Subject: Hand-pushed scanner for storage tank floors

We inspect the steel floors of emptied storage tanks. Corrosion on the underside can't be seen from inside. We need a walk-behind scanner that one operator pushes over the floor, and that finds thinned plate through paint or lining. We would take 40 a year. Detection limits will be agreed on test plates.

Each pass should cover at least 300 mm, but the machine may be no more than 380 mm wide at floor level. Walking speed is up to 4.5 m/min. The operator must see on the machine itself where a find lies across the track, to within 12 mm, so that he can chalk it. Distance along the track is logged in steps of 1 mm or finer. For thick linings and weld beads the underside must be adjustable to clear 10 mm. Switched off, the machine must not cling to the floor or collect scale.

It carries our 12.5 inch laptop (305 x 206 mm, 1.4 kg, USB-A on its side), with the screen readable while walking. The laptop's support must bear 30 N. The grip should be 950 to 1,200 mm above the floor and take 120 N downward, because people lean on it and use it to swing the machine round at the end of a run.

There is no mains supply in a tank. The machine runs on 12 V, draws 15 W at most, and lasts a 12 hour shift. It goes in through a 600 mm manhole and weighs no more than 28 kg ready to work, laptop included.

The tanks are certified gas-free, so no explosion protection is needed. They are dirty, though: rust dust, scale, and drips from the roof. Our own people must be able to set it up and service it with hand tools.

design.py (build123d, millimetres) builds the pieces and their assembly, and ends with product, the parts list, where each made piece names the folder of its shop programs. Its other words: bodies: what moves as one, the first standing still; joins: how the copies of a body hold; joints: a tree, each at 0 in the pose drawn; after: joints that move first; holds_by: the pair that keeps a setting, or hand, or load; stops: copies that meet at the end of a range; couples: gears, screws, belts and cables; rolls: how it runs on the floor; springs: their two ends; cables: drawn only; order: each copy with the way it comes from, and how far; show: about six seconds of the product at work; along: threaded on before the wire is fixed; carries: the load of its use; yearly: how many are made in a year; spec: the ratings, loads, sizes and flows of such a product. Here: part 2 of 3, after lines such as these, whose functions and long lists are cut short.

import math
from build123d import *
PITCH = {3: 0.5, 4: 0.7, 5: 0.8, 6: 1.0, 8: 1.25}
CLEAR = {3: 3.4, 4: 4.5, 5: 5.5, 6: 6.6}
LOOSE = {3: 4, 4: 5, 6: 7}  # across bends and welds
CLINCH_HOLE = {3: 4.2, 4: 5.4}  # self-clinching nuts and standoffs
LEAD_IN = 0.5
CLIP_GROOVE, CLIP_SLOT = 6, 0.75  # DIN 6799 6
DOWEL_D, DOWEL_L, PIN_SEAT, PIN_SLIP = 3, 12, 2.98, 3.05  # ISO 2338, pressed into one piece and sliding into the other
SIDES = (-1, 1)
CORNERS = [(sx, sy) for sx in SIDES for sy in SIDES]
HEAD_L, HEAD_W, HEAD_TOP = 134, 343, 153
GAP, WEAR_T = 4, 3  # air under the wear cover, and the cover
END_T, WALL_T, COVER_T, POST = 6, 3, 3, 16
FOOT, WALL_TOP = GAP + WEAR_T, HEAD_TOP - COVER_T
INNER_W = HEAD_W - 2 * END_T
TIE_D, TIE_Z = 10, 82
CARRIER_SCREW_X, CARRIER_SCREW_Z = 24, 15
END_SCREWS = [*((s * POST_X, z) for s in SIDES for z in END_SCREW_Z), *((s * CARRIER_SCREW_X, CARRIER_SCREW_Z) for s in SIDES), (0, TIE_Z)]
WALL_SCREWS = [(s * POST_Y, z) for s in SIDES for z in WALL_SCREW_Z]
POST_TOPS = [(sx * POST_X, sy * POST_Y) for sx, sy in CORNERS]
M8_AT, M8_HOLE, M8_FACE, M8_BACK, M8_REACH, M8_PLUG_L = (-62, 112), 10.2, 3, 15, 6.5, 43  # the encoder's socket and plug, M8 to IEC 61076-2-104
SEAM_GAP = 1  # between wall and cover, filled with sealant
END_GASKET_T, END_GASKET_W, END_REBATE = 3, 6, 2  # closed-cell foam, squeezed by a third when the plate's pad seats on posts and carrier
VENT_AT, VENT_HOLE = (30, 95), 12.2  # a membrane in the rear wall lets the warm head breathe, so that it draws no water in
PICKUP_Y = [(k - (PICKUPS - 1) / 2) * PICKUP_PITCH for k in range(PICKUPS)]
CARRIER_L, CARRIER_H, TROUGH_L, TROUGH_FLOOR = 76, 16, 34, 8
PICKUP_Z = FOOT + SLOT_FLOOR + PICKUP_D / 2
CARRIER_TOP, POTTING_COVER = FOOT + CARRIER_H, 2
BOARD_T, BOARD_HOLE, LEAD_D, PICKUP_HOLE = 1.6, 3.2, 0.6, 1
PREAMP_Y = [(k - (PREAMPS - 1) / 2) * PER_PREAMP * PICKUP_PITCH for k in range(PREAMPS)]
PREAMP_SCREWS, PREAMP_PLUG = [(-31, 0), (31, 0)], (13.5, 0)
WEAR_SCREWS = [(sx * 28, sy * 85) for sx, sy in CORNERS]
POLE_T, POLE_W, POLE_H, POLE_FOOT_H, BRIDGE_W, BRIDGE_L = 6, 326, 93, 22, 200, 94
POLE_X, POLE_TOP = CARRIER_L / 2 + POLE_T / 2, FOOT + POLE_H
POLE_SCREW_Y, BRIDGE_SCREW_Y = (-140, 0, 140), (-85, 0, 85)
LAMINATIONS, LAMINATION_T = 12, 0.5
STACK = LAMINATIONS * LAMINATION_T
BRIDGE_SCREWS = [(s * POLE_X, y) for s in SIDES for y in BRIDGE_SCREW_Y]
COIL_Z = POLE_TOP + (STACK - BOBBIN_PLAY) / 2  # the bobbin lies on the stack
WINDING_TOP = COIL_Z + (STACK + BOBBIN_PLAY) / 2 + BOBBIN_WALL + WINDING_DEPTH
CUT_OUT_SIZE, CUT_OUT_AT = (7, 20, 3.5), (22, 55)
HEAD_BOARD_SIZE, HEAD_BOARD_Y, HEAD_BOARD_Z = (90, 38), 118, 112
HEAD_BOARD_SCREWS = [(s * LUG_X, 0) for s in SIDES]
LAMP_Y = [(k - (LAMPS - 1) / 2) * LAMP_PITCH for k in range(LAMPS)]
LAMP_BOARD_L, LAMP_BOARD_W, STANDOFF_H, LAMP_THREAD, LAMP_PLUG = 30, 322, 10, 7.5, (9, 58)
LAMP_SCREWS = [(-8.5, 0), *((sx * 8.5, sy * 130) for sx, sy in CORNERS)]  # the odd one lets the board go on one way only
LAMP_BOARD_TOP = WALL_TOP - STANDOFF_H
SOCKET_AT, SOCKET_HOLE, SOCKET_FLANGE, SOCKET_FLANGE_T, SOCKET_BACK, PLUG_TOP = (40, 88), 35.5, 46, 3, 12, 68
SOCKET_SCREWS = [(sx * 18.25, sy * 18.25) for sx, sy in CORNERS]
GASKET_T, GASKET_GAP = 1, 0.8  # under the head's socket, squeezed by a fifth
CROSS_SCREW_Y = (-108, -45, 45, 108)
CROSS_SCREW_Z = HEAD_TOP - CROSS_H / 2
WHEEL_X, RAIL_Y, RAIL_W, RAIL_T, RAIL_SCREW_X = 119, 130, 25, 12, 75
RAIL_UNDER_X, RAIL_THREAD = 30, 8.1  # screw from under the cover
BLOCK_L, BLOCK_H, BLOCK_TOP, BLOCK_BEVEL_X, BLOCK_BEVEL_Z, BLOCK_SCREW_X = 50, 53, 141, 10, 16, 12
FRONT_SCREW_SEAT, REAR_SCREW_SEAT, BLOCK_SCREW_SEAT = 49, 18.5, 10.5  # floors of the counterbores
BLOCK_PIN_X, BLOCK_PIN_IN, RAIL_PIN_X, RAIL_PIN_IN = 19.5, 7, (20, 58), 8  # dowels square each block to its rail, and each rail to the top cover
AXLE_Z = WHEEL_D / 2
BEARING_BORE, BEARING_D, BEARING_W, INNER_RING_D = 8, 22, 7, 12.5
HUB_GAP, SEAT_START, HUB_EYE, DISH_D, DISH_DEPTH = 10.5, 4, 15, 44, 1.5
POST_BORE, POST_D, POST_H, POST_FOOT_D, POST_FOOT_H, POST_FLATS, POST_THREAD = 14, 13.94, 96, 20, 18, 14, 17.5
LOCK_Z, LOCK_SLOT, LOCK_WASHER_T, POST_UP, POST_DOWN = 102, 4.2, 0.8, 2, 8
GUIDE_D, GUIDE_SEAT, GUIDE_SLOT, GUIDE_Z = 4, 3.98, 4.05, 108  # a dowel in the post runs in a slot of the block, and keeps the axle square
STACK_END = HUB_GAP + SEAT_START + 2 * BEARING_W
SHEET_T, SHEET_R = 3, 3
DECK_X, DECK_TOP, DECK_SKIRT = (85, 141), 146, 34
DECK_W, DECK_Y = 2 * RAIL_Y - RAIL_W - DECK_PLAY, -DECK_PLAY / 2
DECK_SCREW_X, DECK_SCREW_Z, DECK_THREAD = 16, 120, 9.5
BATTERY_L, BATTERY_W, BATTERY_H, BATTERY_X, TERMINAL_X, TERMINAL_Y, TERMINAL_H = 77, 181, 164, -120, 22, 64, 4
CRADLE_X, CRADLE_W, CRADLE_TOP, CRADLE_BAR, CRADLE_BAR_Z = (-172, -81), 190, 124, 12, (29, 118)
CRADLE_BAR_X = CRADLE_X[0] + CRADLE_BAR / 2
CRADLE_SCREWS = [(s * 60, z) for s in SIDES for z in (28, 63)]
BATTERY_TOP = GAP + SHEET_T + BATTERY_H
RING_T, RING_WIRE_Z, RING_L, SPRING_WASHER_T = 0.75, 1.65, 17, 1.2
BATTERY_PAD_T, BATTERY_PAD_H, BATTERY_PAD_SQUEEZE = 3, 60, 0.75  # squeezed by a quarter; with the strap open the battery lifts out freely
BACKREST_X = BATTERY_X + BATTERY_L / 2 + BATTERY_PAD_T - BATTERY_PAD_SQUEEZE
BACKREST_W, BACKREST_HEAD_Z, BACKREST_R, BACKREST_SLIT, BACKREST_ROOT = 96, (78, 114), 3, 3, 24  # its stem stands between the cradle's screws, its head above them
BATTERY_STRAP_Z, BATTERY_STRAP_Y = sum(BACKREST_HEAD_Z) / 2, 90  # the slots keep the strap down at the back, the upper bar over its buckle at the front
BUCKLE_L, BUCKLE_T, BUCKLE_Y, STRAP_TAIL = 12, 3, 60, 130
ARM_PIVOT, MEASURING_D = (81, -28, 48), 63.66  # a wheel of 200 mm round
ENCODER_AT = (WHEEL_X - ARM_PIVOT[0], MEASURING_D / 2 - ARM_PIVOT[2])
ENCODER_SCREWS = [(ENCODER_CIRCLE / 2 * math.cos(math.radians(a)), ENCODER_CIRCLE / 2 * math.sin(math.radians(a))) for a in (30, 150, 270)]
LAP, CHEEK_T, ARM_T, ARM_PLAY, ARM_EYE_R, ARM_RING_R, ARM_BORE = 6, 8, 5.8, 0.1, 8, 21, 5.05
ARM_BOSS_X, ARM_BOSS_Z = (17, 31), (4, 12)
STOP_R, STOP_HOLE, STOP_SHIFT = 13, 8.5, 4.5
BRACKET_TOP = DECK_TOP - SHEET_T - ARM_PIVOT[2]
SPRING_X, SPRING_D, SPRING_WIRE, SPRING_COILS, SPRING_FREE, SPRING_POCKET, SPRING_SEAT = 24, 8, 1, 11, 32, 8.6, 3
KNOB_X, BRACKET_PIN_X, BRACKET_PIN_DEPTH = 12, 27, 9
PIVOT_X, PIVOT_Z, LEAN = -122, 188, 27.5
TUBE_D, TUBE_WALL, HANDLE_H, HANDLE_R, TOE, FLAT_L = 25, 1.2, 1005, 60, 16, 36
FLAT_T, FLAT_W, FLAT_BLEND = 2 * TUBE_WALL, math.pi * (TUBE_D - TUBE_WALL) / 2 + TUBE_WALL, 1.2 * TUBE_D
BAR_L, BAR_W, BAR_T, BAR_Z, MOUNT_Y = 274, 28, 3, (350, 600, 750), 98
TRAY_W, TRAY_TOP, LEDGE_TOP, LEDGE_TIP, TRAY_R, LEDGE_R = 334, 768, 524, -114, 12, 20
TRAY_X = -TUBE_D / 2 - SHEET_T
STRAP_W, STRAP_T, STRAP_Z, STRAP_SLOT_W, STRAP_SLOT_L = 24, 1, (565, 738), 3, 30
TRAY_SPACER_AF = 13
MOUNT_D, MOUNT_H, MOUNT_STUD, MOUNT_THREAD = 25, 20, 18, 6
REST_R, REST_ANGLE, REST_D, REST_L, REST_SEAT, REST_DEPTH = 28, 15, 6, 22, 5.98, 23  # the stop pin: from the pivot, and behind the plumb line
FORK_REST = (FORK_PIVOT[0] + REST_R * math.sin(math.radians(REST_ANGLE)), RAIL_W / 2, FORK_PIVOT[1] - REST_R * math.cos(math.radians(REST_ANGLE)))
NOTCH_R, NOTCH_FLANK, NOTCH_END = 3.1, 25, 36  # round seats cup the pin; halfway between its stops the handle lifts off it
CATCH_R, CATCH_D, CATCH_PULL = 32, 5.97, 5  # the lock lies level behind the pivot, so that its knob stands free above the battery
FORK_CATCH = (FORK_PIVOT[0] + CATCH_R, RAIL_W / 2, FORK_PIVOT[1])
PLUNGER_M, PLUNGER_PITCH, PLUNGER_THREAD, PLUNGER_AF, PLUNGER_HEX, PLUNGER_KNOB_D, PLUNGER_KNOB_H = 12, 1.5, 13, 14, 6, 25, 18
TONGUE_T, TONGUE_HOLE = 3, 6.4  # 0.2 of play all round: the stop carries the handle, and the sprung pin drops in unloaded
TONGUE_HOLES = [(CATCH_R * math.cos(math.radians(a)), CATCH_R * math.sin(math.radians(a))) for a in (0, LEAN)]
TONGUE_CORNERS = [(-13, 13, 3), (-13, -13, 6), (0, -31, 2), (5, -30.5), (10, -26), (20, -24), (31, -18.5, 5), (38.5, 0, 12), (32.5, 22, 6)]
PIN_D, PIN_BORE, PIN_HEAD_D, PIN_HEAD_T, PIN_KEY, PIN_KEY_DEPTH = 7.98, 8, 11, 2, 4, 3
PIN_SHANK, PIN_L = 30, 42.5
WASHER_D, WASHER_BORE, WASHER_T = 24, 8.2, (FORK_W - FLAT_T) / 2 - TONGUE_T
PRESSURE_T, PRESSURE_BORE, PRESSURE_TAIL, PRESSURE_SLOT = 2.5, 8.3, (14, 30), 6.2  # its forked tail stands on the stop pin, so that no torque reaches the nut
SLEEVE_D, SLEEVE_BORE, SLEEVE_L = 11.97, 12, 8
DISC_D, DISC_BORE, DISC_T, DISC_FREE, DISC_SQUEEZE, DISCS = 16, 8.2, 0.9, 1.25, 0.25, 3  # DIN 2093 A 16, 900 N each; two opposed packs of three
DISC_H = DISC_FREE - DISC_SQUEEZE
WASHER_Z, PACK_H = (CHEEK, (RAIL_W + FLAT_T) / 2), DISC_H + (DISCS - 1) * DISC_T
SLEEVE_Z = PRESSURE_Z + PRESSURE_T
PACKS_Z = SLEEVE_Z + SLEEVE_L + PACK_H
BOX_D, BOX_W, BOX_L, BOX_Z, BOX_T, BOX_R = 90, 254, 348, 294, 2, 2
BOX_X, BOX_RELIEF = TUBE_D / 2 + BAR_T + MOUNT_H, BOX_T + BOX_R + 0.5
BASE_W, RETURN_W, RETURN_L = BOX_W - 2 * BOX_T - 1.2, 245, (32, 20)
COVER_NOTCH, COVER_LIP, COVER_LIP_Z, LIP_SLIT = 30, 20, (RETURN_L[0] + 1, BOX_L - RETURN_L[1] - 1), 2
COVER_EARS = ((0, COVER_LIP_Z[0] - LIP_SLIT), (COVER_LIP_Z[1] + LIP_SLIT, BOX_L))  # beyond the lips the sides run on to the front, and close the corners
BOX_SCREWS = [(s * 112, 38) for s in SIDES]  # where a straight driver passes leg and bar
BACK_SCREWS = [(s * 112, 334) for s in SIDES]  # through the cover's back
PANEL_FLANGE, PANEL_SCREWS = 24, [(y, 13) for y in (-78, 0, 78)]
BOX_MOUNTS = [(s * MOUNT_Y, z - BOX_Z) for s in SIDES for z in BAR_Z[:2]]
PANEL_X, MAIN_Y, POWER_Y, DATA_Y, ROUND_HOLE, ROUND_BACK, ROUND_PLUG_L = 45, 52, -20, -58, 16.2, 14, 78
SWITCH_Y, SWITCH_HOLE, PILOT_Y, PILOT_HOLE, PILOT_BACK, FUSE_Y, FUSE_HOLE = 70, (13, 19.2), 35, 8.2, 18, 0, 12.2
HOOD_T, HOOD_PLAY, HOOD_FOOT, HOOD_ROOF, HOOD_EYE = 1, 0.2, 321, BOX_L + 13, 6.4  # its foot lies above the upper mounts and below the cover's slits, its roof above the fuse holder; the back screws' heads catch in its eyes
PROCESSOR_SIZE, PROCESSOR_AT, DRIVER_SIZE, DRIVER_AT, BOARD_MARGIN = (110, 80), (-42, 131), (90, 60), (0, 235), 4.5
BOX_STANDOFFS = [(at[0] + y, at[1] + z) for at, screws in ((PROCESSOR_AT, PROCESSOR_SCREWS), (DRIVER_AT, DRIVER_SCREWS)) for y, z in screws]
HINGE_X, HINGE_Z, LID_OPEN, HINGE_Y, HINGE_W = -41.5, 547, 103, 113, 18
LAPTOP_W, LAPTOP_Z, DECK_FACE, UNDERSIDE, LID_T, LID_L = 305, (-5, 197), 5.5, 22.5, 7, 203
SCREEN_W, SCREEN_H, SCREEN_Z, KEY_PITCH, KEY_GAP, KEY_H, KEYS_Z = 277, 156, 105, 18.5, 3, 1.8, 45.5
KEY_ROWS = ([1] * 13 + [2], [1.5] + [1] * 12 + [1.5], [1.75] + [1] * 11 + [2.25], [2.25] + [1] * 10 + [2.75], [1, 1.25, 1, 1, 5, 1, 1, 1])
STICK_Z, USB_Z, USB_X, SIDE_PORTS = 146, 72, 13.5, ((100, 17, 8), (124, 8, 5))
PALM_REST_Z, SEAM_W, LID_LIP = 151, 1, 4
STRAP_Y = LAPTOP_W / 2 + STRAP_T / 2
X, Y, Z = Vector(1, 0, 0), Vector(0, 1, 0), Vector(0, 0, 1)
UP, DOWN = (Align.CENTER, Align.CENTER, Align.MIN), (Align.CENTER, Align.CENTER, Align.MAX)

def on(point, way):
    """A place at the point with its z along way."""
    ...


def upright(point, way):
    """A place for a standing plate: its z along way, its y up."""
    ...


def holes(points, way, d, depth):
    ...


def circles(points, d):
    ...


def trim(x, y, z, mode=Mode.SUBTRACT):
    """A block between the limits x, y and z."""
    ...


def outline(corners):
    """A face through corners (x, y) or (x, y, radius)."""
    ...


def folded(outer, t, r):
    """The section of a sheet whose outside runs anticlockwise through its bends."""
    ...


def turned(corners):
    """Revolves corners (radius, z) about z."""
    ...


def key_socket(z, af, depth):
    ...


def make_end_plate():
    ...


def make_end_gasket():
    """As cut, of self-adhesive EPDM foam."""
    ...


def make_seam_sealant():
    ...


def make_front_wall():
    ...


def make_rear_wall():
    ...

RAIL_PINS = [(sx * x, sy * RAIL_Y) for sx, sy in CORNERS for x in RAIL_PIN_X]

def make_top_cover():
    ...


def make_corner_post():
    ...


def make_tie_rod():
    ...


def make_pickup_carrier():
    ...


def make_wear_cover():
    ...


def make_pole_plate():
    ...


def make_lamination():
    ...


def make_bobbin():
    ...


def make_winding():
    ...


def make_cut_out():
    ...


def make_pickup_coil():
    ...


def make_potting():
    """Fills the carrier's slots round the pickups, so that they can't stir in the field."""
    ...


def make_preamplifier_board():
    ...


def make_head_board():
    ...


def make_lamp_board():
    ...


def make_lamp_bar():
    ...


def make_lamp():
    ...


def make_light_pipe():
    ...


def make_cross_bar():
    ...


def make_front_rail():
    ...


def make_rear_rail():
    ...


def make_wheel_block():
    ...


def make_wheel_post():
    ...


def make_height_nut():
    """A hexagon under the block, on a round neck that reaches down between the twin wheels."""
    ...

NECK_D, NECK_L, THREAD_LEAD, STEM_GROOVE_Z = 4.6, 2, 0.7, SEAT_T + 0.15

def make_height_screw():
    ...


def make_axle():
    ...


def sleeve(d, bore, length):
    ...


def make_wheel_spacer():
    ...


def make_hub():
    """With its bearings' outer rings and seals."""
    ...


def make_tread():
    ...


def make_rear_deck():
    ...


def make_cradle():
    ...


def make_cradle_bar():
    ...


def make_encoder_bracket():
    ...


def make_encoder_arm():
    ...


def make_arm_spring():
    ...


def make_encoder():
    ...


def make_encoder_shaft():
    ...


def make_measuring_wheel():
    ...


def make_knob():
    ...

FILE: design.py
# ---- Handle
def make_handle_tube():
    with BuildPart() as handle:
        round_from = FLAT_L - TOE + FLAT_BLEND
        with BuildLine(Plane.YZ) as path:
            FilletPolyline((-RAIL_Y, round_from), (-RAIL_Y, HANDLE_H), (RAIL_Y, HANDLE_H), (RAIL_Y, round_from), radius=HANDLE_R)
        with BuildSketch(Plane((0, -RAIL_Y, round_from))):
            Circle(TUBE_D / 2)
            Circle(TUBE_D / 2 - TUBE_WALL, mode=Mode.SUBTRACT)
        sweep(path=path.line)
        with Locations(*[(0, s * RAIL_Y, 0) for s in SIDES]):
            add(pressed_end())
    return handle.part


def pressed_end():
    """A leg's end, pressed shut, and its blend into the tube."""
    with BuildPart() as end:
        with BuildSketch(Plane.XY.offset(-TOE)):
            Rectangle(FLAT_W, FLAT_T)
        extrude(amount=FLAT_L)
        for inset, mode in ((0, Mode.ADD), (TUBE_WALL, Mode.SUBTRACT)):
            with BuildSketch(Plane.XY.offset(FLAT_L - TOE)):
                Ellipse(FLAT_W / 2 - inset, max(FLAT_T / 2 - inset, 0.05))
            with BuildSketch(Plane.XY.offset(FLAT_L - TOE + FLAT_BLEND)):
                Circle(TUBE_D / 2 - inset)
            loft(mode=mode)
        holes([(0, -FLAT_T, 0)], Y, PIN_BORE, 2 * FLAT_T)
    return end.part


def make_handle_bar():
    with BuildPart() as bar:
        with BuildSketch():
            RectangleRounded(BAR_L, BAR_W, 2)
            circles([(s * MOUNT_Y, 0) for s in SIDES], LOOSE[6])
        extrude(amount=BAR_T)
    return bar.part


def tongue_notch():
    """The stop pin lies in one seat when the handle is upright, and in the other when it leans."""
    half = math.radians(LEAN / 2) - (NOTCH_R - REST_D / 2) / REST_R
    top, corner = NOTCH_R - REST_R * math.cos(half), REST_R * math.sin(half) + NOTCH_R / math.tan(math.radians(90 - NOTCH_FLANK) / 2)
    mouth = corner - (top + NOTCH_END) * math.tan(math.radians(NOTCH_FLANK))
    return Rot(0, 0, REST_ANGLE + LEAN / 2) * outline([(-mouth, -NOTCH_END, NOTCH_R), (mouth, -NOTCH_END, NOTCH_R), (corner, top, NOTCH_R), (-corner, top, NOTCH_R)])


def make_lock_tongue():
    with BuildPart() as tongue:
        extrude(outline(TONGUE_CORNERS), amount=TONGUE_T, dir=Z)
        extrude(tongue_notch(), amount=TONGUE_T, dir=Z, mode=Mode.SUBTRACT)
        holes([(0, 0, 0)], Z, PIN_BORE, TONGUE_T)
        holes([(x, y, 0) for x, y in TONGUE_HOLES], Z, TONGUE_HOLE, TONGUE_T)
    return tongue.part


def make_pressure_plate():
    wide, long = PRESSURE_TAIL
    with BuildPart() as plate:
        with BuildSketch():
            Circle(WASHER_D / 2)
            with Locations((0, -long / 2)):
                RectangleRounded(wide, long, 1.5)
            Circle(PRESSURE_BORE / 2, mode=Mode.SUBTRACT)
            SlotCenterPoint((0, -long), (0, -REST_R), PRESSURE_SLOT, mode=Mode.SUBTRACT)
        extrude(amount=PRESSURE_T)
    return plate.part


def make_pivot_pin():
    with BuildPart() as pin:
        r = PIN_D / 2
        turned([(0, -PIN_HEAD_T), (PIN_HEAD_D / 2, -PIN_HEAD_T), (PIN_HEAD_D / 2, 0), (r, 0), (r, PIN_SHANK), (4, PIN_SHANK), (4, PIN_L - THREAD_LEAD), (4 - THREAD_LEAD, PIN_L), (0, PIN_L)])
        key_socket(PIN_KEY_DEPTH - PIN_HEAD_T, PIN_KEY, PIN_KEY_DEPTH)
        with Locations((0, 0, PIN_KEY_DEPTH - PIN_HEAD_T)):
            Cone(PIN_KEY / 2, 0, 0.7, align=UP, mode=Mode.SUBTRACT)  # the drill's point
    return pin.part


def make_pivot_washer():
    return sleeve(WASHER_D, WASHER_BORE, WASHER_T)


def make_pivot_sleeve():
    return sleeve(SLEEVE_D, PIN_BORE, SLEEVE_L)


def make_lock_plunger():
    """The index plunger's body; its hexagon seats on z = 0."""
    with BuildPart() as body:
        Cylinder(PLUNGER_M / 2, PLUNGER_THREAD, align=DOWN)
        chamfer(body.edges().group_by(Axis.Z)[0], 0.6 * PLUNGER_PITCH)
        add(hexagon(PLUNGER_AF, PLUNGER_HEX))
        holes([(0, 0, -PLUNGER_THREAD)], Z, CATCH_D + 0.06, PLUNGER_THREAD + PLUNGER_HEX)
    return body.part


def make_lock_pin():
    """The index plunger's sprung pin with its knob, pin out."""
    with BuildPart() as pin:
        r, knob, tip, low = CATCH_D / 2, PLUNGER_KNOB_D / 2, -PLUNGER_THREAD - CATCH_PULL, PLUNGER_HEX + 0.3
        top = low + PLUNGER_KNOB_H
        turned([(0, tip), (r - LEAD_IN, tip), (r, tip + 2 * LEAD_IN), (r, low), (PLUNGER_AF / 2 + 0.5, low), (PLUNGER_AF / 2 + 0.5, top - 10, 5), (knob, top - 6, 2), (knob, top, 4), (0, top)])
    return pin.part


def make_tray():
    with BuildPart() as tray:
        back, under = -TUBE_D / 2, LEDGE_TOP - SHEET_T
        extrude(Plane.XZ * folded([(LEDGE_TIP, under), (back, under), (back, TRAY_TOP)], SHEET_T, SHEET_R), amount=TRAY_W / 2, both=True)
        fillet(tray.edges().filter_by(Axis.X).group_by(Axis.Z)[-1], TRAY_R)
        fillet(tray.edges().filter_by(Axis.Z).group_by(Axis.X)[0], LEDGE_R)
        holes([(TRAY_X, s * MOUNT_Y, z) for s in SIDES for z in BAR_Z[1:]], X, LOOSE[6], SHEET_T)
        with BuildSketch(Plane.YZ.offset(TRAY_X)):
            with Locations(*[(s * STRAP_Y, z) for s in SIDES for z in STRAP_Z]):
                SlotOverall(STRAP_SLOT_L, STRAP_SLOT_W, rotation=90)
        extrude(amount=SHEET_T, mode=Mode.SUBTRACT)
    return tray.part


def make_tray_spacer():
    return hexagon(TRAY_SPACER_AF, TUBE_D, 6)


def rubber_mount(two_studs):
    with BuildPart() as mount:
        Cylinder(MOUNT_D / 2, MOUNT_H, align=UP)
        with Locations((0, 0, MOUNT_H)):
            Cylinder(3, MOUNT_STUD, align=UP)
        if two_studs:
            Cylinder(3, MOUNT_STUD, align=DOWN)
        else:
            holes([(0, 0, 0)], Z, 6, MOUNT_THREAD)
    return mount.part


# ---- Electronics box
def socket_holes():
    with BuildSketch() as openings:
        with Locations((PANEL_X, MAIN_Y)):
            Circle(SOCKET_HOLE / 2)
            with Locations(*SOCKET_SCREWS):
                Circle(CLINCH_HOLE[3] / 2)
        with Locations((PANEL_X, POWER_Y), (PANEL_X, DATA_Y)):
            Circle(ROUND_HOLE / 2)
    return openings.sketch


def switch_holes():
    with BuildSketch() as openings:
        with Locations((PANEL_X, SWITCH_Y)):
            Rectangle(*SWITCH_HOLE)
        for y, d in ((PILOT_Y, PILOT_HOLE), (FUSE_Y, FUSE_HOLE)):
            with Locations((PANEL_X, y)):
                Circle(d / 2)
    return openings.sketch


def make_box_base():
    with BuildPart() as base:
        back = BOX_D - BOX_T
        section = folded([(back, BOX_L - RETURN_L[1]), (back, BOX_L), (0, BOX_L), (0, 0)], BOX_T, BOX_R)
        extrude(Plane.XZ * section, amount=BASE_W / 2, both=True)
        for s in SIDES:
            trim((back - BOX_RELIEF, back), (s * RETURN_W / 2, s * BOX_W), (0, BOX_L))
        holes([(0, y, z) for y, z in BOX_SCREWS + PANEL_SCREWS], X, LOOSE[3], BOX_T)
        holes([(0, y, z) for y, z in BOX_MOUNTS], X, CLEAR[6], BOX_T)
        holes([(0, y, z) for y, z in BOX_STANDOFFS], X, CLINCH_HOLE[3], BOX_T)
        holes([(back, y, z) for y, z in BACK_SCREWS], -X, CLINCH_HOLE[3], BOX_T)
        extrude(Pos(0, 0, BOX_L) * switch_holes(), amount=BOX_T, dir=-Z, mode=Mode.SUBTRACT)
    return base.part


def make_socket_panel():
    with BuildPart() as panel:
        back = BOX_D - BOX_T
        extrude(Plane.XZ * folded([(BOX_T, PANEL_FLANGE), (BOX_T, 0), (back, 0), (back, RETURN_L[0])], BOX_T, BOX_R), amount=BASE_W / 2, both=True)
        for s in SIDES:
            trim((back - BOX_RELIEF, back), (s * RETURN_W / 2, s * BOX_W), (0, RETURN_L[0]))
        holes([(BOX_T, y, z) for y, z in PANEL_SCREWS], X, CLINCH_HOLE[3], BOX_T)
        extrude(socket_holes(), amount=BOX_T, dir=Z, mode=Mode.SUBTRACT)
    return panel.part


def make_box_cover():
    with BuildPart() as cover:
        side = BOX_W / 2
        extrude(folded([(BOX_T, COVER_LIP - side), (BOX_T, -side), (BOX_D, -side), (BOX_D, side), (BOX_T, side), (BOX_T, side - COVER_LIP)], BOX_T, BOX_R), amount=BOX_L, dir=Z)
        trim((BOX_D - BOX_RELIEF, BOX_D), (-side, side), (0, COVER_NOTCH))
        for z in ((0, COVER_LIP_Z[0]), (COVER_LIP_Z[1], BOX_L)):
            trim((0, BOX_T + BOX_RELIEF), (-side, side), z)
        for z in COVER_EARS:
            for s in SIDES:
                trim((0, BOX_T + BOX_RELIEF), (s * side, s * (side - BOX_T)), z, Mode.ADD)
        holes([(BOX_T, y, z) for y, z in BOX_SCREWS], X, CLINCH_HOLE[3], BOX_T)
        holes([(BOX_D, y, z) for y, z in BACK_SCREWS], -X, LOOSE[3], BOX_T)
    return cover.part


def make_box_hood():
    """Soft and clear, so that the switch is worked and the pilot lamp seen through it."""
    with BuildPart() as hood:
        side = BOX_W / 2 + HOOD_PLAY
        trim((-HOOD_PLAY - HOOD_T, BOX_D + HOOD_T), (-side - HOOD_T, side + HOOD_T), (HOOD_FOOT, HOOD_ROOF + HOOD_T), Mode.ADD)
        trim((-HOOD_PLAY, BOX_D), (-side, side), (HOOD_FOOT, HOOD_ROOF))
        holes([(BOX_D, y, z) for y, z in BACK_SCREWS], X, HOOD_EYE, HOOD_T)
    return hood.part


def make_scanner_socket():
    with BuildPart() as socket:
        with BuildSketch():
            RectangleRounded(SOCKET_FLANGE, SOCKET_FLANGE, 4)
            circles(SOCKET_SCREWS, CLEAR[3])
        extrude(amount=SOCKET_FLANGE_T)
        Cylinder(18, 20, align=UP)
        Cylinder(17.5, SOCKET_BACK, align=DOWN)
    return socket.part


def make_socket_gasket():
    with BuildPart() as gasket:
        with BuildSketch():
            RectangleRounded(SOCKET_FLANGE, SOCKET_FLANGE, 4)
            circles([(0, 0)], SOCKET_HOLE)
            circles(SOCKET_SCREWS, CLEAR[3])
        extrude(amount=GASKET_T / 2, both=True)
    return gasket.part


def make_scanner_plug():
    with BuildPart() as plug:
        turned([(18, 6), (21, 6), (21, 25), (19, 27), (18, 33), (11, 52), (10, PLUG_TOP), (0, PLUG_TOP), (0, 20), (18, 20)])
        with Locations((0, 0, 8)):
            with PolarLocations(22, 16):
                Cylinder(1.8, 20, align=UP, mode=Mode.SUBTRACT)  # grip of the coupling ring
        with BuildSketch(Plane.XY.offset(54)):
            SlotOverall(32, 14)
            Circle(12)
        extrude(amount=11)  # the cable clamp
    return plug.part


def panel_part(flange_d, front_d, front_l, thread_d, back_l):
    """A round part that a nut holds in a panel, whose face is z = 0."""
    with BuildPart() as part:
        turned([(0, -back_l), (thread_d / 2, -back_l), (thread_d / 2, 0), (flange_d / 2, 0), (flange_d / 2, 3), (front_d / 2, 3), (front_d / 2, front_l, 0.8), (0, front_l)])
    return part.part


def make_round_plug():
    with BuildPart() as plug:
        turned([(9, 5), (12, 5), (12, 20), (10.5, 22), (8.5, 42), (10, 43), (10, 52, 2), (4.5, 53), (4.5, ROUND_PLUG_L), (0, ROUND_PLUG_L), (0, 14), (9, 14)])
    return plug.part


def make_encoder_socket():
    with BuildPart() as socket:
        turned([(0, -M8_BACK), (2.7, -M8_BACK), (2.7, -12), (5, -12), (5, 0), (6.5, 0), (6.5, M8_FACE), (4, M8_FACE), (4, -4), (0, -4)])
    return socket.part


def make_encoder_plug():
    with BuildPart() as plug:
        turned([(0, 0), (4, 0), (4, M8_REACH), (5, M8_REACH), (5, 11), (6.25, 11), (6.25, M8_PLUG_L - 10), (5.45, M8_PLUG_L - 10), (5.45, M8_PLUG_L), (0, M8_PLUG_L)])
    return plug.part


def make_vent():
    with BuildPart() as vent:
        add(hexagon(17, 3))
        turned([(0, -10), (6, -10), (6, 0), (8, 0), (8, 7, 2), (0, 7)])
        holes([(0, 0, -10)], Z, 7, 12)  # up to the membrane
    return vent.part


def make_pilot_lamp():
    with BuildPart() as lamp:
        turned([(0, -PILOT_BACK), (4, -PILOT_BACK), (4, 0), (5, 0), (5, 1.5), (2.5, 1.5), (2.5, 2.5, 0.8), (0, 2.5)])
    return lamp.part


def make_switch():
    with BuildPart() as switch:
        Box(21, 15, 2, align=UP)
        Box(19, 12.7, 11, align=DOWN)
        Box(7.8, 4.8, 17.1, align=DOWN)
        extrude(Plane.XZ * outline([(-8.3, 2), (8.3, 2), (8.3, 5.1), (-8.3, 3)]), amount=5, both=True)
    return switch.part


# ---- Battery
def make_battery():
    with BuildPart() as battery:
        Box(BATTERY_L, BATTERY_W, BATTERY_H, align=UP)
        fillet(battery.edges().filter_by(Axis.X).group_by(Axis.Z)[0], 2)
        chamfer(battery.edges().group_by(Axis.Z)[-1], 1.5)
        with BuildSketch(Plane.XY.offset(BATTERY_H - 16)):
            Rectangle(BATTERY_L, BATTERY_W)
            Rectangle(BATTERY_L - 1.2, BATTERY_W - 1.2, mode=Mode.SUBTRACT)
        extrude(amount=0.8, mode=Mode.SUBTRACT)  # the lid's seam
        with BuildSketch(Plane.XY.offset(BATTERY_H)):
            with Locations(*[(TERMINAL_X, s * TERMINAL_Y) for s in SIDES]):
                RectangleRounded(20, 28, 8)
        extrude(amount=2)
        holes([(TERMINAL_X, s * TERMINAL_Y, BATTERY_H + 2) for s in SIDES], -Z, 12, 12)
        holes([(TERMINAL_X, s * TERMINAL_Y, BATTERY_H - 10) for s in SIDES], Z, 16, 3)
    return battery.part


def make_battery_pad():
    """As cut, of self-adhesive EPDM foam."""
    with BuildPart() as pad:
        with BuildSketch():
            RectangleRounded(BACKREST_W, BATTERY_PAD_H, BACKREST_R)
        extrude(amount=BATTERY_PAD_T)
    return pad.part


def make_battery_strap():
    """Round battery and backrest, through its buckle and back onto itself."""
    front, side = BATTERY_X - BATTERY_L / 2, BATTERY_W / 2
    half = [(front, -side), (front + BATTERY_L, -side), (BACKREST_X + SHEET_T, STRAP_SLOT_W / 2 - BATTERY_STRAP_Y)]
    girth = outline(half + [(x, -y) for x, y in reversed(half)])
    with BuildPart() as strap:
        with BuildSketch():
            add(girth)
            offset(amount=STRAP_T)
            add(girth, mode=Mode.SUBTRACT)
        extrude(amount=STRAP_W / 2, both=True)
        trim((front - 2 * STRAP_T, front - STRAP_T), (BUCKLE_Y - STRAP_TAIL, BUCKLE_Y), (-STRAP_W / 2, STRAP_W / 2), Mode.ADD)
        with BuildSketch(Plane.YZ.offset(front - STRAP_T)):
            with Locations((BUCKLE_Y, 0)):
                RectangleRounded(BUCKLE_L, STRAP_W + 2 * BUCKLE_T, BUCKLE_T)
                Rectangle(BUCKLE_L - 2 * BUCKLE_T, STRAP_W, mode=Mode.SUBTRACT)
        extrude(amount=-BUCKLE_T)
    return strap.part


def make_battery_pole():
    with BuildPart() as pole:
        turned([(0, 0), (6, 0), (6, -TERMINAL_H - 7), (8, -TERMINAL_H - 7), (8, -TERMINAL_H - 10), (0, -TERMINAL_H - 10)])  # its foot is moulded into the lid
        holes([(0, 0, 0)], -Z, 5, 12)
    return pole.part


def make_ring_terminal():
    with BuildPart() as terminal:
        with BuildSketch():
            Circle(4)
            Rectangle(8, 2.8, align=(Align.MIN, Align.CENTER))
            Circle(2.65, mode=Mode.SUBTRACT)
        extrude(amount=RING_T)
        with BuildSketch(Plane.YZ.offset(RING_L)):
            with Locations((0, RING_WIRE_Z)):
                Circle(2.15)
        extrude(amount=-10)
    return terminal.part


BOOT_L, BOOT_NECK, LEAD_WIRE = 62, 2.4, 3  # the neck grips its lead
LEAD_FUSE_D, LEAD_FUSE_Z = 10.5, (4, 42)  # the plus lead's fuse holder, wedged in its boot


def make_terminal_boot():
    with BuildPart() as boot:
        turned([(8.5, 0), (10, 0), (10, 14), (4.5, BOOT_L), (BOOT_NECK / 2, BOOT_L), (BOOT_NECK / 2, BOOT_L - 6), (3.25, BOOT_L - 6), (8.5, 14)])
    return boot.part


def make_lead_fuse():
    with BuildPart() as holder:
        Cylinder(LEAD_FUSE_D / 2, LEAD_FUSE_Z[1] - LEAD_FUSE_Z[0], align=UP)
    return holder.part


# ---- Laptop
def laptop_keys():
    left = -7.5 * KEY_PITCH
    with BuildSketch() as keys:
        for row, units in enumerate(KEY_ROWS):
            for k, unit in enumerate(units):
                with Locations((left + (sum(units[:k]) + unit / 2) * KEY_PITCH, KEYS_Z + row * KEY_PITCH)):
                    Rectangle(unit * KEY_PITCH - KEY_GAP, KEY_PITCH - KEY_GAP)
        with Locations((0, KEYS_Z - 13.5)):
            with GridLocations(15 * KEY_PITCH / 17, 0, 17, 1):
                Rectangle(13.5, 6)  # function keys
        with Locations((113, KEYS_Z + 4 * KEY_PITCH + 4)):
            with GridLocations(17, 13, 3, 2):
                Rectangle(14, 10.5)  # arrow keys
        for y, wide in ((-39, 27), (-15, 17), (9, 27)):
            with Locations((y, 145)):
                Rectangle(wide, 16)  # mouse buttons
    return keys.sketch


POINTER_AT = (-0.75 * KEY_PITCH, KEYS_Z + 2.5 * KEY_PITCH)


def make_laptop_base():
    with BuildPart() as base:
        low, high = LAPTOP_Z
        extrude(Plane.XZ * outline([(DECK_FACE, low), (UNDERSIDE, low, 4), (UNDERSIDE, high, 5), (DECK_FACE, high, 6)]), amount=LAPTOP_W / 2, both=True)
        trim((DECK_FACE + 1, UNDERSIDE - 1), (-103, 103), (LEDGE_TOP - HINGE_Z, low + 4), Mode.ADD)  # the battery, which stands on the ledge
        with BuildSketch(Plane.YZ.offset(DECK_FACE)):
            with Locations((0, 28)):
                Rectangle(281, 102, align=(Align.CENTER, Align.MIN))
            with Locations((113, 128), (-15, 144.5)):
                Rectangle(55, 19)
            with Locations((-15, 144.5)):
                Rectangle(78, 20)
        extrude(amount=KEY_H, mode=Mode.SUBTRACT)
        extrude(Plane.YZ.offset(DECK_FACE) * laptop_keys(), amount=KEY_H, dir=X)
        with BuildSketch(Plane.YZ.offset(DECK_FACE)):
            with Locations((-15, 175)):
                Rectangle(76, 38)  # touch pad
            with Locations((48, 164)):
                Rectangle(14, 18)  # fingerprint reader
            with Locations((0, PALM_REST_Z)):
                Rectangle(LAPTOP_W, SEAM_W)  # where the palm rest meets the keyboard's frame
        extrude(amount=0.6, mode=Mode.SUBTRACT)
        for s in SIDES:
            trim((DECK_FACE, DECK_FACE + 7), (-15 + 38 * s, -15 + (38 + SEAM_W) * s), (high - 8, high))  # the touch pad runs on over the front edge
        holes([(DECK_FACE, *POINTER_AT)], X, 8, KEY_H + 1)
        with BuildSketch(Plane.YZ.offset(UNDERSIDE)):
            with Locations(*[(s * 135, z) for s in SIDES for z in (10, 180)]):
                Circle(6)  # feet
        extrude(amount=TRAY_X - HINGE_X - UNDERSIDE)
        for s in SIDES:
            with BuildSketch(Plane.XZ.offset(s * HINGE_Y)):
                SlotCenterPoint((LID_T / 2, 0), (0, 0), LID_T)
            extrude(amount=HINGE_W / 2, both=True)
            with Locations((0, s * HINGE_Y, 0)):
                Cylinder(1.5, HINGE_W + 16, rotation=(90, 0, 0))
        for z in (STICK_Z, USB_Z):
            trim((USB_X - 2.23, USB_X + 2.23), (-LAPTOP_W / 2, 11 - LAPTOP_W / 2), (z - 6, z + 6))  # USB-A sockets
        for z, wide, tall in SIDE_PORTS:
            trim((USB_X - tall / 2, USB_X + tall / 2), (-LAPTOP_W / 2, 4 - LAPTOP_W / 2), (z - wide / 2, z + wide / 2))  # display sockets
        for k in range(8):
            trim((USB_X - 4, USB_X + 4), (-LAPTOP_W / 2, 2 - LAPTOP_W / 2), (36 + 3 * k, 37.5 + 3 * k))  # the fan's outlet
    return base.part


def make_laptop_lid():
    with BuildPart() as lid:
        half = LID_T / 2
        extrude(Plane.XZ * outline([(-half, -half, 3.4), (half, -half, 3.4), (half, LID_L - LID_LIP), (half + LID_LIP, LID_L - LID_LIP / 2), (half + LID_LIP, LID_L), (-half, LID_L, 3)]), amount=LAPTOP_W / 2, both=True)
        for s in SIDES:
            trim((-half, half), (s * HINGE_Y - HINGE_W / 2 - 0.2, s * HINGE_Y + HINGE_W / 2 + 0.2), (-half, 5))
            holes([(0, s * HINGE_Y - HINGE_W / 2 - 9, 0)], Y, 3.04, HINGE_W + 18)
        trim((half - 2, half), (-SCREEN_W / 2 - 1, SCREEN_W / 2 + 1), (SCREEN_Z - SCREEN_H / 2 - 1, SCREEN_Z + SCREEN_H / 2 + 1))
        holes([(half, 0, 191)], -X, 4, 0.6)  # camera
        with BuildSketch(Plane.YZ.offset(half)):
            with Locations(*[(s * 145, 186) for s in SIDES]):
                SlotOverall(8, 4, rotation=90)  # bumpers
        extrude(amount=DECK_FACE - half)
    return lid.part

def make_laptop_screen():
    with BuildPart() as screen:
        Box(1, SCREEN_W, SCREEN_H, align=(Align.MIN, Align.CENTER, Align.CENTER))
    return screen.part


def make_pointing_stick():
    with BuildPart() as cap:
        turned([(0, 0), (4, 0), (4, KEY_H + 2.5, 1.5), (0, KEY_H + 2.5)])
    return cap.part


def make_strap():
    with BuildPart() as strap:
        front, back, side = HINGE_X + DECK_FACE, TUBE_D / 2, LAPTOP_W / 2
        with BuildSketch(Plane.XY.offset(-STRAP_W / 2)):
            with Locations(((front + back) / 2, 0)):
                RectangleRounded(back - front + 2 * STRAP_T, 2 * side + 2 * STRAP_T, STRAP_T)
                Rectangle(back - front, 2 * side, mode=Mode.SUBTRACT)
        extrude(amount=STRAP_W)
        tongue = outline([(-42, -STRAP_W / 2, 11), (side, -STRAP_W / 2), (side, STRAP_W / 2), (-42, STRAP_W / 2, 11)])
        extrude(Plane.YZ.offset(front - STRAP_T) * tongue, amount=0.9 * STRAP_T, dir=-X)
    return strap.part


def usb_body(length, wide, tail=0):
    """A USB-A plug, whose grip starts at z = 0."""
    with BuildPart() as plug:
        with BuildSketch():
            RectangleRounded(wide, 8, 2)
        extrude(amount=length)
        Box(12, 4.5, 11, align=DOWN)
        if tail:
            with Locations((0, 0, length)):
                Cone(3.8, 2.8, tail, align=UP)
    return plug.part


# ---- Standard parts
def shank(m, length):
    return [(0, -length), (m / 2 - 0.6 * PITCH[m], -length), (m / 2, 0.6 * PITCH[m] - length)]


def button_screw(m, length, flange=0):
    d, k, af = {3: (5.7, 1.65, 2), 4: (7.6, 2.2, 2.5), 5: (9.5, 2.75, 3), 6: (10.5, 3.3, 4)}[m]
    with BuildPart() as screw:
        turned([*shank(m, length), (m / 2, 0), (d / 2, 0), (d / 2, 0.15 * k), (0.4 * d, 0.62 * k), (0.24 * d, k), (0, k)])
        if flange:
            Cylinder(flange / 2, 1.2, align=UP)
        key_socket(k, af, 0.6 * k)
    return screw.part


def cap_screw(m, length):
    d, af = {3: (5.5, 2.5), 4: (7, 3), 5: (8.5, 4)}[m]
    with BuildPart() as screw:
        turned([*shank(m, length), (m / 2, 0), (d / 2, 0), (d / 2, 0.9 * m), (d / 2 - 0.1 * m, m), (0, m)])
        key_socket(m, af, 0.55 * m)
    return screw.part


def flat_screw(m, length):
    d, af = {3: (6.72, 2), 4: (8.96, 2.5)}[m]
    with BuildPart() as screw:
        turned([*shank(m, length), (m / 2, (m - d) / 2), (d / 2, 0), (0, 0)])
        key_socket(0, af, 0.44 * m)
    return screw.part


def hexagon(af, height, bore=0):
    with BuildPart() as nut:
        with BuildSketch():
            RegularPolygon(af / 2, 6, major_radius=False)
            if bore:
                Circle(bore / 2, mode=Mode.SUBTRACT)
        extrude(amount=height)
    return nut.part


def make_pole_screw():
    with BuildPart() as screw:
        add(hexagon(8, 3.5))
        turned([*shank(5, 10), (2.5, 0), (0, 0)])
    return screw.part


def lock_nut(m):
    af, body, height = {6: (10, 5.2, 7), 8: (13, 6.8, 9.2)}[m]
    with BuildPart() as nut:
        add(hexagon(af, body, m))
        turned([(m / 2, body), (0.47 * af, body), (0.4 * af, height), (m / 2, height)])
    return nut.part


def make_tapping_screw():
    with BuildPart() as screw:
        turned([(0, -9.5), (0.3, -9.5), (1.45, -7.2), (1.45, 0), (2.75, 0), (2.75, 2.4, 1), (0, 2.4)])
    return screw.part


def make_set_screw():
    with BuildPart() as screw:
        turned([*shank(3, 4), (1.5, 0), (0, 0)])
        key_socket(0, 1.5, 1.5)
    return screw.part


def make_shoulder_screw():
    with BuildPart() as screw:
        turned([*shank(4, 8), (2, -2), (1.5, -2), (1.5, 0), (2.5, 0), (2.5, LAP), (4.5, LAP), (4.5, LAP + 4), (0, LAP + 4)])
        key_socket(LAP + 4, 2.5, 2)
    return screw.part


def clinch_nut(m):
    d, h = {3: (6.3, 1.5), 4: (7.9, 2)}[m]
    with BuildPart() as nut:
        turned([(m / 2, -0.9), (CLINCH_HOLE[m] / 2, -0.9), (CLINCH_HOLE[m] / 2, 0), (d / 2, 0), (d / 2, h), (m / 2, h)])
    return nut.part


def make_lamp_standoff():
    with BuildPart() as standoff:
        add(hexagon(5.5, STANDOFF_H))
        turned([*shank(3, 8), (1.5, 0), (0, 0)])
        holes([(0, 0, STANDOFF_H)], -Z, 3, 7.5)
    return standoff.part


def make_e_clip():
    with BuildPart() as clip:
        with BuildSketch():
            Circle(6)
            Circle(CLIP_GROOVE / 2, mode=Mode.SUBTRACT)
            Polygon((0, -2.55), (2, -2.55), (6, -3.6), (6, 3.6), (2, 2.55), (0, 2.55), align=None, mode=Mode.SUBTRACT)
        extrude(amount=0.7)
    return clip.part


def dowel_pin(d, length=DOWEL_L):
    with BuildPart() as pin:
        Cylinder(d / 2, length, align=UP)
        chamfer(pin.edges().filter_by(GeomType.CIRCLE), 0.1 * d)
    return pin.part


def make_spring_washer():
    with BuildPart() as washer:
        add(sleeve(9.2, 5.1, SPRING_WASHER_T))
        trim((-5, 0), (-0.3, 0.3), (0, SPRING_WASHER_T))
    return washer.part


def make_disc_spring():
    """As fitted; its rim stands on z = 0."""
    with BuildPart() as disc:
        turned([(DISC_D / 2, 0), (DISC_D / 2, DISC_T), (DISC_BORE / 2, DISC_H), (DISC_BORE / 2, DISC_H - DISC_T)])
    return disc.part


# ---- Places
HANDLE = Pos(PIVOT_X, 0, PIVOT_Z) * Rot(0, LEAN, 0)
BOX = HANDLE * Pos(BOX_X, 0, BOX_Z)
LAPTOP = HANDLE * Pos(HINGE_X, 0, HINGE_Z)
LID = LAPTOP * Rot(0, -LID_OPEN, 0)
ARM = Pos(*ARM_PIVOT)
ENCODER = ARM * Location(Plane((ENCODER_AT[0], ARM_PLAY, ENCODER_AT[1]), x_dir=-X, z_dir=Y))
POSTS = [Pos(sx * WHEEL_X, sy * RAIL_Y, 0) * Rot(0, 0, 0 if sy < 0 else 180) for sx, sy in CORNERS]  # -y is outboard
RAILS = [Pos(sx * WHEEL_X, sy * RAIL_Y, BLOCK_TOP) * Rot(0, 0, 0 if sx < 0 else 180) for sx, sy in CORNERS]
WHEELS = [on((sx * WHEEL_X, sy * RAIL_Y, AXLE_Z), s * Y) for sx, sy in CORNERS for s in SIDES]
ENDS = [upright((0, s * INNER_W / 2, 0), s * Y) for s in SIDES]
WALLS = [upright((s * (HEAD_L / 2 - WALL_T), 0, 0), s * X) for s in SIDES]
PIVOTS = [on((PIVOT_X, s * RAIL_Y - RAIL_W / 2, PIVOT_Z), Y) for s in SIDES]
CATCHES = [at * on(FORK_CATCH, Y) for at in RAILS[:2]]  # one rail serves both sides, so nuts and knobs all lie toward +y
TONGUES = [HANDLE * Pos(0, s * RAIL_Y - FLAT_T / 2, 0) * Location(Plane.XZ) for s in SIDES]
PRESSURE_PLATES = [Pos(PIVOT_X, s * RAIL_Y - RAIL_W / 2 + SLEEVE_Z, PIVOT_Z) * Rot(0, -REST_ANGLE, 0) * Location(Plane.XZ) for s in SIDES]
HEAD_BOARD = upright((0, HEAD_BOARD_Y, HEAD_BOARD_Z), Y)
CUT_OUT = Pos(*CUT_OUT_AT, WINDING_TOP)
M8 = WALLS[1] * Pos(*M8_AT, WALL_T)
VENT = WALLS[1] * Pos(*VENT_AT, WALL_T)
SEAMS = [Pos(s * (HEAD_L - WALL_T) / 2, 0, z) for z in (FOOT, WALL_TOP - SEAM_GAP) for s in SIDES]
SOCKETS = [Pos(*SOCKET_AT, HEAD_TOP + GASKET_GAP), BOX * Pos(PANEL_X, MAIN_Y, 0) * Rot(180, 0, 0)]
POWER, DATA = (BOX * Pos(PANEL_X, y, 0) * Rot(180, 0, 0) for y in (POWER_Y, DATA_Y))
SWITCH, PILOT, FUSE = (BOX * Pos(PANEL_X, y, BOX_L) * Rot(0, 0, 90) for y in (SWITCH_Y, PILOT_Y, FUSE_Y))
PROCESSOR, DRIVER = (BOX * upright((STANDOFF_H, *at), X) for at in (PROCESSOR_AT, DRIVER_AT))
TERMINALS = [Pos(BATTERY_X + TERMINAL_X, s * TERMINAL_Y, BATTERY_TOP + TERMINAL_H) for s in SIDES]
STICK, USB = (LAPTOP * Location(Plane((USB_X, -LAPTOP_W / 2, z), x_dir=Z, z_dir=-Y)) for z in (STICK_Z, USB_Z))
RED_BOOT, BLACK_BOOT = on((-34, 55, 188), (41, -46, -8)), on((-56, -28, 175), (53, 31, -2))

if __name__ == "__main__":
    m4_button, m3_button, m4_cap, m6_long = button_screw(4, 10), button_screw(3, 8), cap_screw(4, 20), button_screw(6, 12, 13.6)
    m3_clinch, m4_clinch, m6_nut, e_clip, dowel = clinch_nut(3), clinch_nut(4), lock_nut(6), make_e_clip(), dowel_pin(DOWEL_D)
    end_plate, corner_post, pole_plate, lamination, end_screw = make_end_plate(), make_corner_post(), make_pole_plate(), make_lamination(), flat_screw(4, 16)
    preamplifier, pickup, lamp, lamp_standoff, wear_screw, bridge_screw = make_preamplifier_board(), make_pickup_coil(), make_lamp(), make_lamp_standoff(), flat_screw(3, 10), cap_screw(3, 12)
    cross_bar, front_rail, rear_rail, block, post, height_screw, axle = make_cross_bar(), make_front_rail(), make_rear_rail(), make_wheel_block(), make_wheel_post(), make_height_screw(), make_axle()
    front_screw, rear_screw, axle_screw, m3_long, m6_short = cap_screw(5, 50), cap_screw(5, 20), button_screw(5, 10, 11.8), button_screw(3, 10), button_screw(6, 8, 13.6)
    hub, tread, spacer, inner_rings = make_hub(), make_tread(), make_wheel_spacer(), sleeve(INNER_RING_D, BEARING_BORE, 2 * BEARING_W)
    height_nut, guide_pin, light_pipe, tapping_screw, shoulder_screw = make_height_nut(), dowel_pin(GUIDE_D), make_light_pipe(), make_tapping_screw(), make_shoulder_screw()
    tongue, lock_pin, plunger, stop_pin, pressure_plate = make_lock_tongue(), make_lock_pin(), make_lock_plunger(), dowel_pin(REST_D, REST_L), make_pressure_plate()
    pivot_sleeve, disc_spring, m8_nut, end_gasket, sealant = make_pivot_sleeve(), make_disc_spring(), lock_nut(8), make_end_gasket(), make_seam_sealant()
    cradle_bar, handle_bar, pivot_pin, pivot_washer, tray_spacer = make_cradle_bar(), make_handle_bar(), make_pivot_pin(), make_pivot_washer(), make_tray_spacer()
    lower_mount, upper_mount, spring_washer, clamp_screw, clamp_washer = rubber_mount(False), rubber_mount(True), make_spring_washer(), button_screw(4, 12), sleeve(9, 4.3, LOCK_WASHER_T)
    scanner_socket, scanner_plug, round_socket, round_plug, round_nut = make_scanner_socket(), make_scanner_plug(), panel_part(24, 18, 14, 16, ROUND_BACK), make_round_plug(), hexagon(20, 4, 16)
    board_standoff, battery_pole, ring_terminal, pole_screw, boot = sleeve(CLINCH_HOLE[3], 3, STANDOFF_H), make_battery_pole(), make_ring_terminal(), make_pole_screw(), make_terminal_boot()
    behind_panel = Pos(0, 0, -BOX_T) * Rot(180, 0, 0)

    assembly = Compound(children=[
        Pos(0, 0, FOOT) * make_pickup_carrier(),  # Pickup carrier-1
        *[Pos(0, y, CARRIER_TOP) * preamplifier for y in PREAMP_Y],  # Preamplifier board
        *[Pos(0, y, PICKUP_Z) * pickup for y in PICKUP_Y],  # Pickup coil
        *[Pos(x, middle + y, CARRIER_TOP + BOARD_T) * m3_button for middle in PREAMP_Y for x, y in PREAMP_SCREWS],  # Preamplifier screw
        Pos(0, 0, FOOT) * make_potting(),  # Potting-1
        *[upright((s * CARRIER_L / 2, 0, FOOT), s * X) * pole_plate for s in SIDES],  # Pole plate
        *[on((s * (CARRIER_L / 2 + POLE_T), y, CARRIER_SCREW_Z), s * X) * m4_cap for s in SIDES for y in POLE_SCREW_Y],  # Pole screw
        *[Pos(0, 0, POLE_TOP + k * LAMINATION_T) * lamination for k in range(LAMINATIONS)],  # Lamination
        upright((0, 0, COIL_Z), X) * make_bobbin(),  # Bobbin-1
        upright((0, 0, COIL_Z), X) * make_winding(),  # Driver coil-1
        *[Pos(x, y, POLE_TOP + STACK) * bridge_screw for x, y in BRIDGE_SCREWS],  # Bridge screw
        CUT_OUT * make_cut_out(),  # Coil cut-out-1
        HEAD_BOARD * make_head_board(),  # Head board-1
        *[HEAD_BOARD * Pos(x, y, BOARD_T) * tapping_screw for x, y in HEAD_BOARD_SCREWS],  # Head board screw
        on((0, 0, TIE_Z), Y) * make_tie_rod(),  # Tie rod-1
        *[end * end_plate for end in ENDS],  # End plate
        *[end * Pos(0, 0, END_REBATE - END_GASKET_T) * end_gasket for end in ENDS],  # End gasket
        *[end * Pos(x, y, END_T) * end_screw for end in ENDS for x, y in END_SCREWS],  # End screw
        *[Pos(x, y, FOOT) * corner_post for x, y in POST_TOPS],  # Corner post
        WALLS[0] * make_front_wall(),  # Front wall-1
        WALLS[1] * make_rear_wall(),  # Rear wall-1
        *[at * sealant for at in SEAMS],  # Seam sealant
        VENT * make_vent(),  # Vent-1
        VENT * on((0, 0, -WALL_T), -Z) * hexagon(15, 5, 12),  # Vent nut-1
        *[side * Pos(x, y, WALL_T) * m4_button for side in WALLS for x, y in WALL_SCREWS],  # Wall screw
        *[WALLS[0] * on((x, y, 0), -Z) * m4_clinch for x, y in CRADLE_SCREWS],  # Cradle nut
        M8 * make_encoder_socket(),  # Encoder socket-1
        M8 * on((0, 0, -WALL_T), -Z) * hexagon(12, 2.5, 10),  # Encoder socket nut-1
        M8 * Pos(0, 0, M8_FACE - M8_REACH) * make_encoder_plug(),  # Encoder plug-1
        *[Rot(0, 0, turn) * Pos(HEAD_L / 2, 0, HEAD_TOP) * cross_bar for turn in (180, 0)],  # Cross bar
        *[side * on((y, CROSS_SCREW_Z, 0), -Z) * m4_button for side in WALLS for y in CROSS_SCREW_Y],  # Cross bar screw
        Pos(0, 0, GAP) * make_wear_cover(),  # Wear cover-1
        *[on((x, y, GAP), -Z) * wear_screw for x, y in POST_TOPS + WEAR_SCREWS],  # Wear screw
        Pos(0, 0, WALL_TOP) * make_top_cover(),  # Top cover-1
        *[Pos(x, y, HEAD_TOP) * m4_button for x, y in POST_TOPS],  # Cover screw
        Pos(0, 0, HEAD_TOP) * make_lamp_bar(),  # Lamp bar-1
        *[on((x, y, WALL_TOP), -Z) * lamp_standoff for x, y in LAMP_SCREWS],  # Lamp standoff
        Pos(0, 0, LAMP_BOARD_TOP - BOARD_T) * make_lamp_board(),  # Lamp board-1
        *[Pos(0, y, LAMP_BOARD_TOP) * lamp for y in LAMP_Y],  # Lamp
        *[Pos(0, y, HEAD_TOP) * light_pipe for y in LAMP_Y],  # Light pipe
        *[on((x, y, LAMP_BOARD_TOP - BOARD_T), -Z) * m3_button for x, y in LAMP_SCREWS],  # Lamp board screw
        *[at * scanner_socket for at in SOCKETS],  # Scanner socket
        SOCKETS[0] * Pos(0, 0, -GASKET_GAP / 2) * make_socket_gasket(),  # Socket gasket-1
        *[at * Pos(x, y, SOCKET_FLANGE_T) * m3_long for at in SOCKETS for x, y in SOCKET_SCREWS],  # Socket screw
        *[at * on((x, y, -t), -Z) * m3_clinch for at, t in zip(SOCKETS, (GASKET_GAP + COVER_T, BOX_T)) for x, y in SOCKET_SCREWS],  # Socket nut
        *[at * scanner_plug for at in SOCKETS],  # Scanner plug
        *[at * front_rail for at in RAILS[:2]],  # Front rail
        *[at * rear_rail for at in RAILS[2:]],  # Rear rail
        *[at * Pos(WHEEL_X - RAIL_SCREW_X, 0, FRONT_SCREW_SEAT) * front_screw for at in RAILS[:2]],  # Front rail screw
        *[at * Pos(WHEEL_X - RAIL_SCREW_X, 0, REAR_SCREW_SEAT) * rear_screw for at in RAILS[2:]],  # Rear rail screw
        *[on((sx * RAIL_UNDER_X, sy * RAIL_Y, WALL_TOP), -Z) * m4_button for sx, sy in CORNERS],  # Rail end screw
        *[Pos(x, y, HEAD_TOP + RAIL_PIN_IN - DOWEL_L) * dowel for x, y in RAIL_PINS],  # Rail dowel
        *[at * Pos(0, 0, BLOCK_TOP) * block for at in POSTS],  # Wheel block
        *[at * Pos(s * BLOCK_SCREW_X, 0, BLOCK_SCREW_SEAT) * m4_cap for at in RAILS for s in SIDES],  # Block screw
        *[at * Pos(s * BLOCK_PIN_X, 0, -BLOCK_PIN_IN) * dowel for at in RAILS for s in SIDES],  # Block dowel
        *[at * Pos(0, 0, AXLE_Z) * post for at in POSTS],  # Wheel post
        *[at * on((0, 0, GUIDE_Z), Y) * guide_pin for at in POSTS],  # Guide dowel
        *[at * Pos(0, 0, BLOCK_TOP - BLOCK_H) * height_nut for at in POSTS[:2]],  # Height nut
        *[at * on((0, -RAIL_W / 2, LOCK_Z), -Y) * clamp_washer for at in POSTS],  # Post clamp washer
        *[at * on((0, -RAIL_W / 2 - LOCK_WASHER_T, LOCK_Z), -Y) * clamp_screw for at in POSTS],  # Post clamp screw
        *[at * height_screw for at in RAILS[2:]],  # Height screw
        *[at * Pos(0, 0, STEM_GROOVE_Z) * e_clip for at in RAILS[2:]],  # Height clip
        *[at * axle for at in WHEELS[::2]],  # Axle
        *[at * Pos(0, 0, POST_FLATS / 2) * spacer for at in WHEELS],  # Wheel spacer
        *[at * Pos(0, 0, HUB_GAP) * hub for at in WHEELS],  # Hub
        *[at * Pos(0, 0, HUB_GAP) * tread for at in WHEELS],  # Tread
        *[at * Pos(0, 0, HUB_GAP + SEAT_START) * inner_rings for at in WHEELS],  # Wheel bearing
        *[at * Pos(0, 0, STACK_END) * axle_screw for at in WHEELS],  # Axle screw with thread lock
        Pos(WHEEL_X, DECK_Y, DECK_TOP) * make_rear_deck(),  # Rear deck-1
        *[on((WHEEL_X + s * DECK_SCREW_X, RAIL_W / 2 - RAIL_Y + SHEET_T, DECK_SCREW_Z), Y) * m4_button for s in SIDES],  # Deck screw
        *[on((WHEEL_X + s * DECK_SCREW_X, RAIL_Y - RAIL_W / 2, DECK_SCREW_Z), -Y) * shoulder_screw for s in SIDES],  # Deck shoulder screw
        ARM * make_encoder_bracket(),  # Encoder bracket-1
        ARM * on((0, -LAP, -STOP_R), Y) * dowel,  # Arm stop pin-1
        ARM * Pos(BRACKET_PIN_X, 0, BRACKET_TOP - BRACKET_PIN_DEPTH - 0.5) * dowel,  # Bracket pin-1
        ARM * Pos(KNOB_X, 0, BRACKET_TOP + SHEET_T) * make_knob(),  # Knob-1
        ARM * make_encoder_arm(),  # Encoder arm-1
        ARM * on((0, 0, 0), Y) * shoulder_screw,  # Arm pivot with thread lock-1
        ARM * Pos(SPRING_X, 0, ARM_BOSS_Z[1] - SPRING_SEAT) * make_arm_spring(),  # Arm spring-1
        ENCODER * make_encoder(),  # Encoder-1
        *[ENCODER * Pos(x, y, ARM_T) * m3_long for x, y in ENCODER_SCREWS],  # Encoder screw
        ENCODER * make_encoder_shaft(),  # Encoder shaft-1
        ENCODER * make_measuring_wheel(),  # Measuring wheel-1
        ENCODER * on((0, 6.5, 10.5), Y) * make_set_screw(),  # Set screw-1
        make_cradle(),  # Cradle-1
        *[on((-HEAD_L / 2 - SHEET_T, y, z), -X) * m4_button for y, z in CRADLE_SCREWS],  # Cradle screw
        *[upright((CRADLE_BAR_X, 0, z), Y) * cradle_bar for z in CRADLE_BAR_Z],  # Cradle bar
        *[on((CRADLE_BAR_X, s * CRADLE_W / 2, z), s * Y) * m4_button for s in SIDES for z in CRADLE_BAR_Z],  # Cradle bar screw
        upright((BACKREST_X, 0, BACKREST_HEAD_Z[1] - BATTERY_PAD_H / 2), -X) * make_battery_pad(),  # Battery pad-1
        Pos(BATTERY_X, 0, GAP + SHEET_T) * make_battery(),  # Battery-1
        Pos(0, 0, BATTERY_STRAP_Z) * make_battery_strap(),  # Battery strap-1
        *[at * battery_pole for at in TERMINALS],  # Battery pole
        *[at * ring_terminal for at in TERMINALS],  # Ring terminal
        *[at * Pos(0, 0, RING_T) * spring_washer for at in TERMINALS],  # Terminal washer
        *[at * Pos(0, 0, RING_T + SPRING_WASHER_T) * pole_screw for at in TERMINALS],  # Terminal screw
        RED_BOOT * Pos(0, 0, LEAD_FUSE_Z[0]) * make_lead_fuse(),  # Battery fuse holder-1
        RED_BOOT * boot,  # Plus boot-1
        BLACK_BOOT * boot,  # Minus boot-1
        HANDLE * make_handle_tube(),  # Handle tube-1
        *[HANDLE * upright((TUBE_D / 2, 0, z), X) * handle_bar for z in BAR_Z],  # Handle bar
        *[at * pivot_pin for at in PIVOTS],  # Pivot pin
        *[at * Pos(0, 0, z) * pivot_washer for at in PIVOTS for z in WASHER_Z],  # Pivot washer
        *[at * pressure_plate for at in PRESSURE_PLATES],  # Pressure plate
        *[at * Pos(0, 0, SLEEVE_Z) * pivot_sleeve for at in PIVOTS],  # Pivot sleeve
        *[at * on((0, 0, PACKS_Z + s * k * DISC_T), s * Z) * disc_spring for at in PIVOTS for s in SIDES for k in range(DISCS)[::s]],  # Disc spring
        *[at * Pos(0, 0, PACKS_Z + PACK_H) * m8_nut for at in PIVOTS],  # Pivot nut
        *[at * tongue for at in TONGUES],  # Lock tongue
        *[at * on(FORK_REST, -Y) * stop_pin for at in RAILS[:2]],  # Handle stop pin
        *[at * lock_pin for at in CATCHES],  # Lock pin
        *[at * plunger for at in CATCHES],  # Lock plunger with thread lock
        HANDLE * make_tray(),  # Tray-1
        *[HANDLE * on((-TUBE_D / 2, s * MOUNT_Y, z), X) * tray_spacer for z in BAR_Z[1:] for s in SIDES],  # Tray spacer
        *[HANDLE * on((TRAY_X, s * MOUNT_Y, z), -X) * m6_long for z in BAR_Z[1:] for s in SIDES],  # Tray screw
        *[HANDLE * on((TUBE_D / 2 + BAR_T, s * MOUNT_Y, BAR_Z[2]), X) * m6_long for s in SIDES],  # Spacer screw
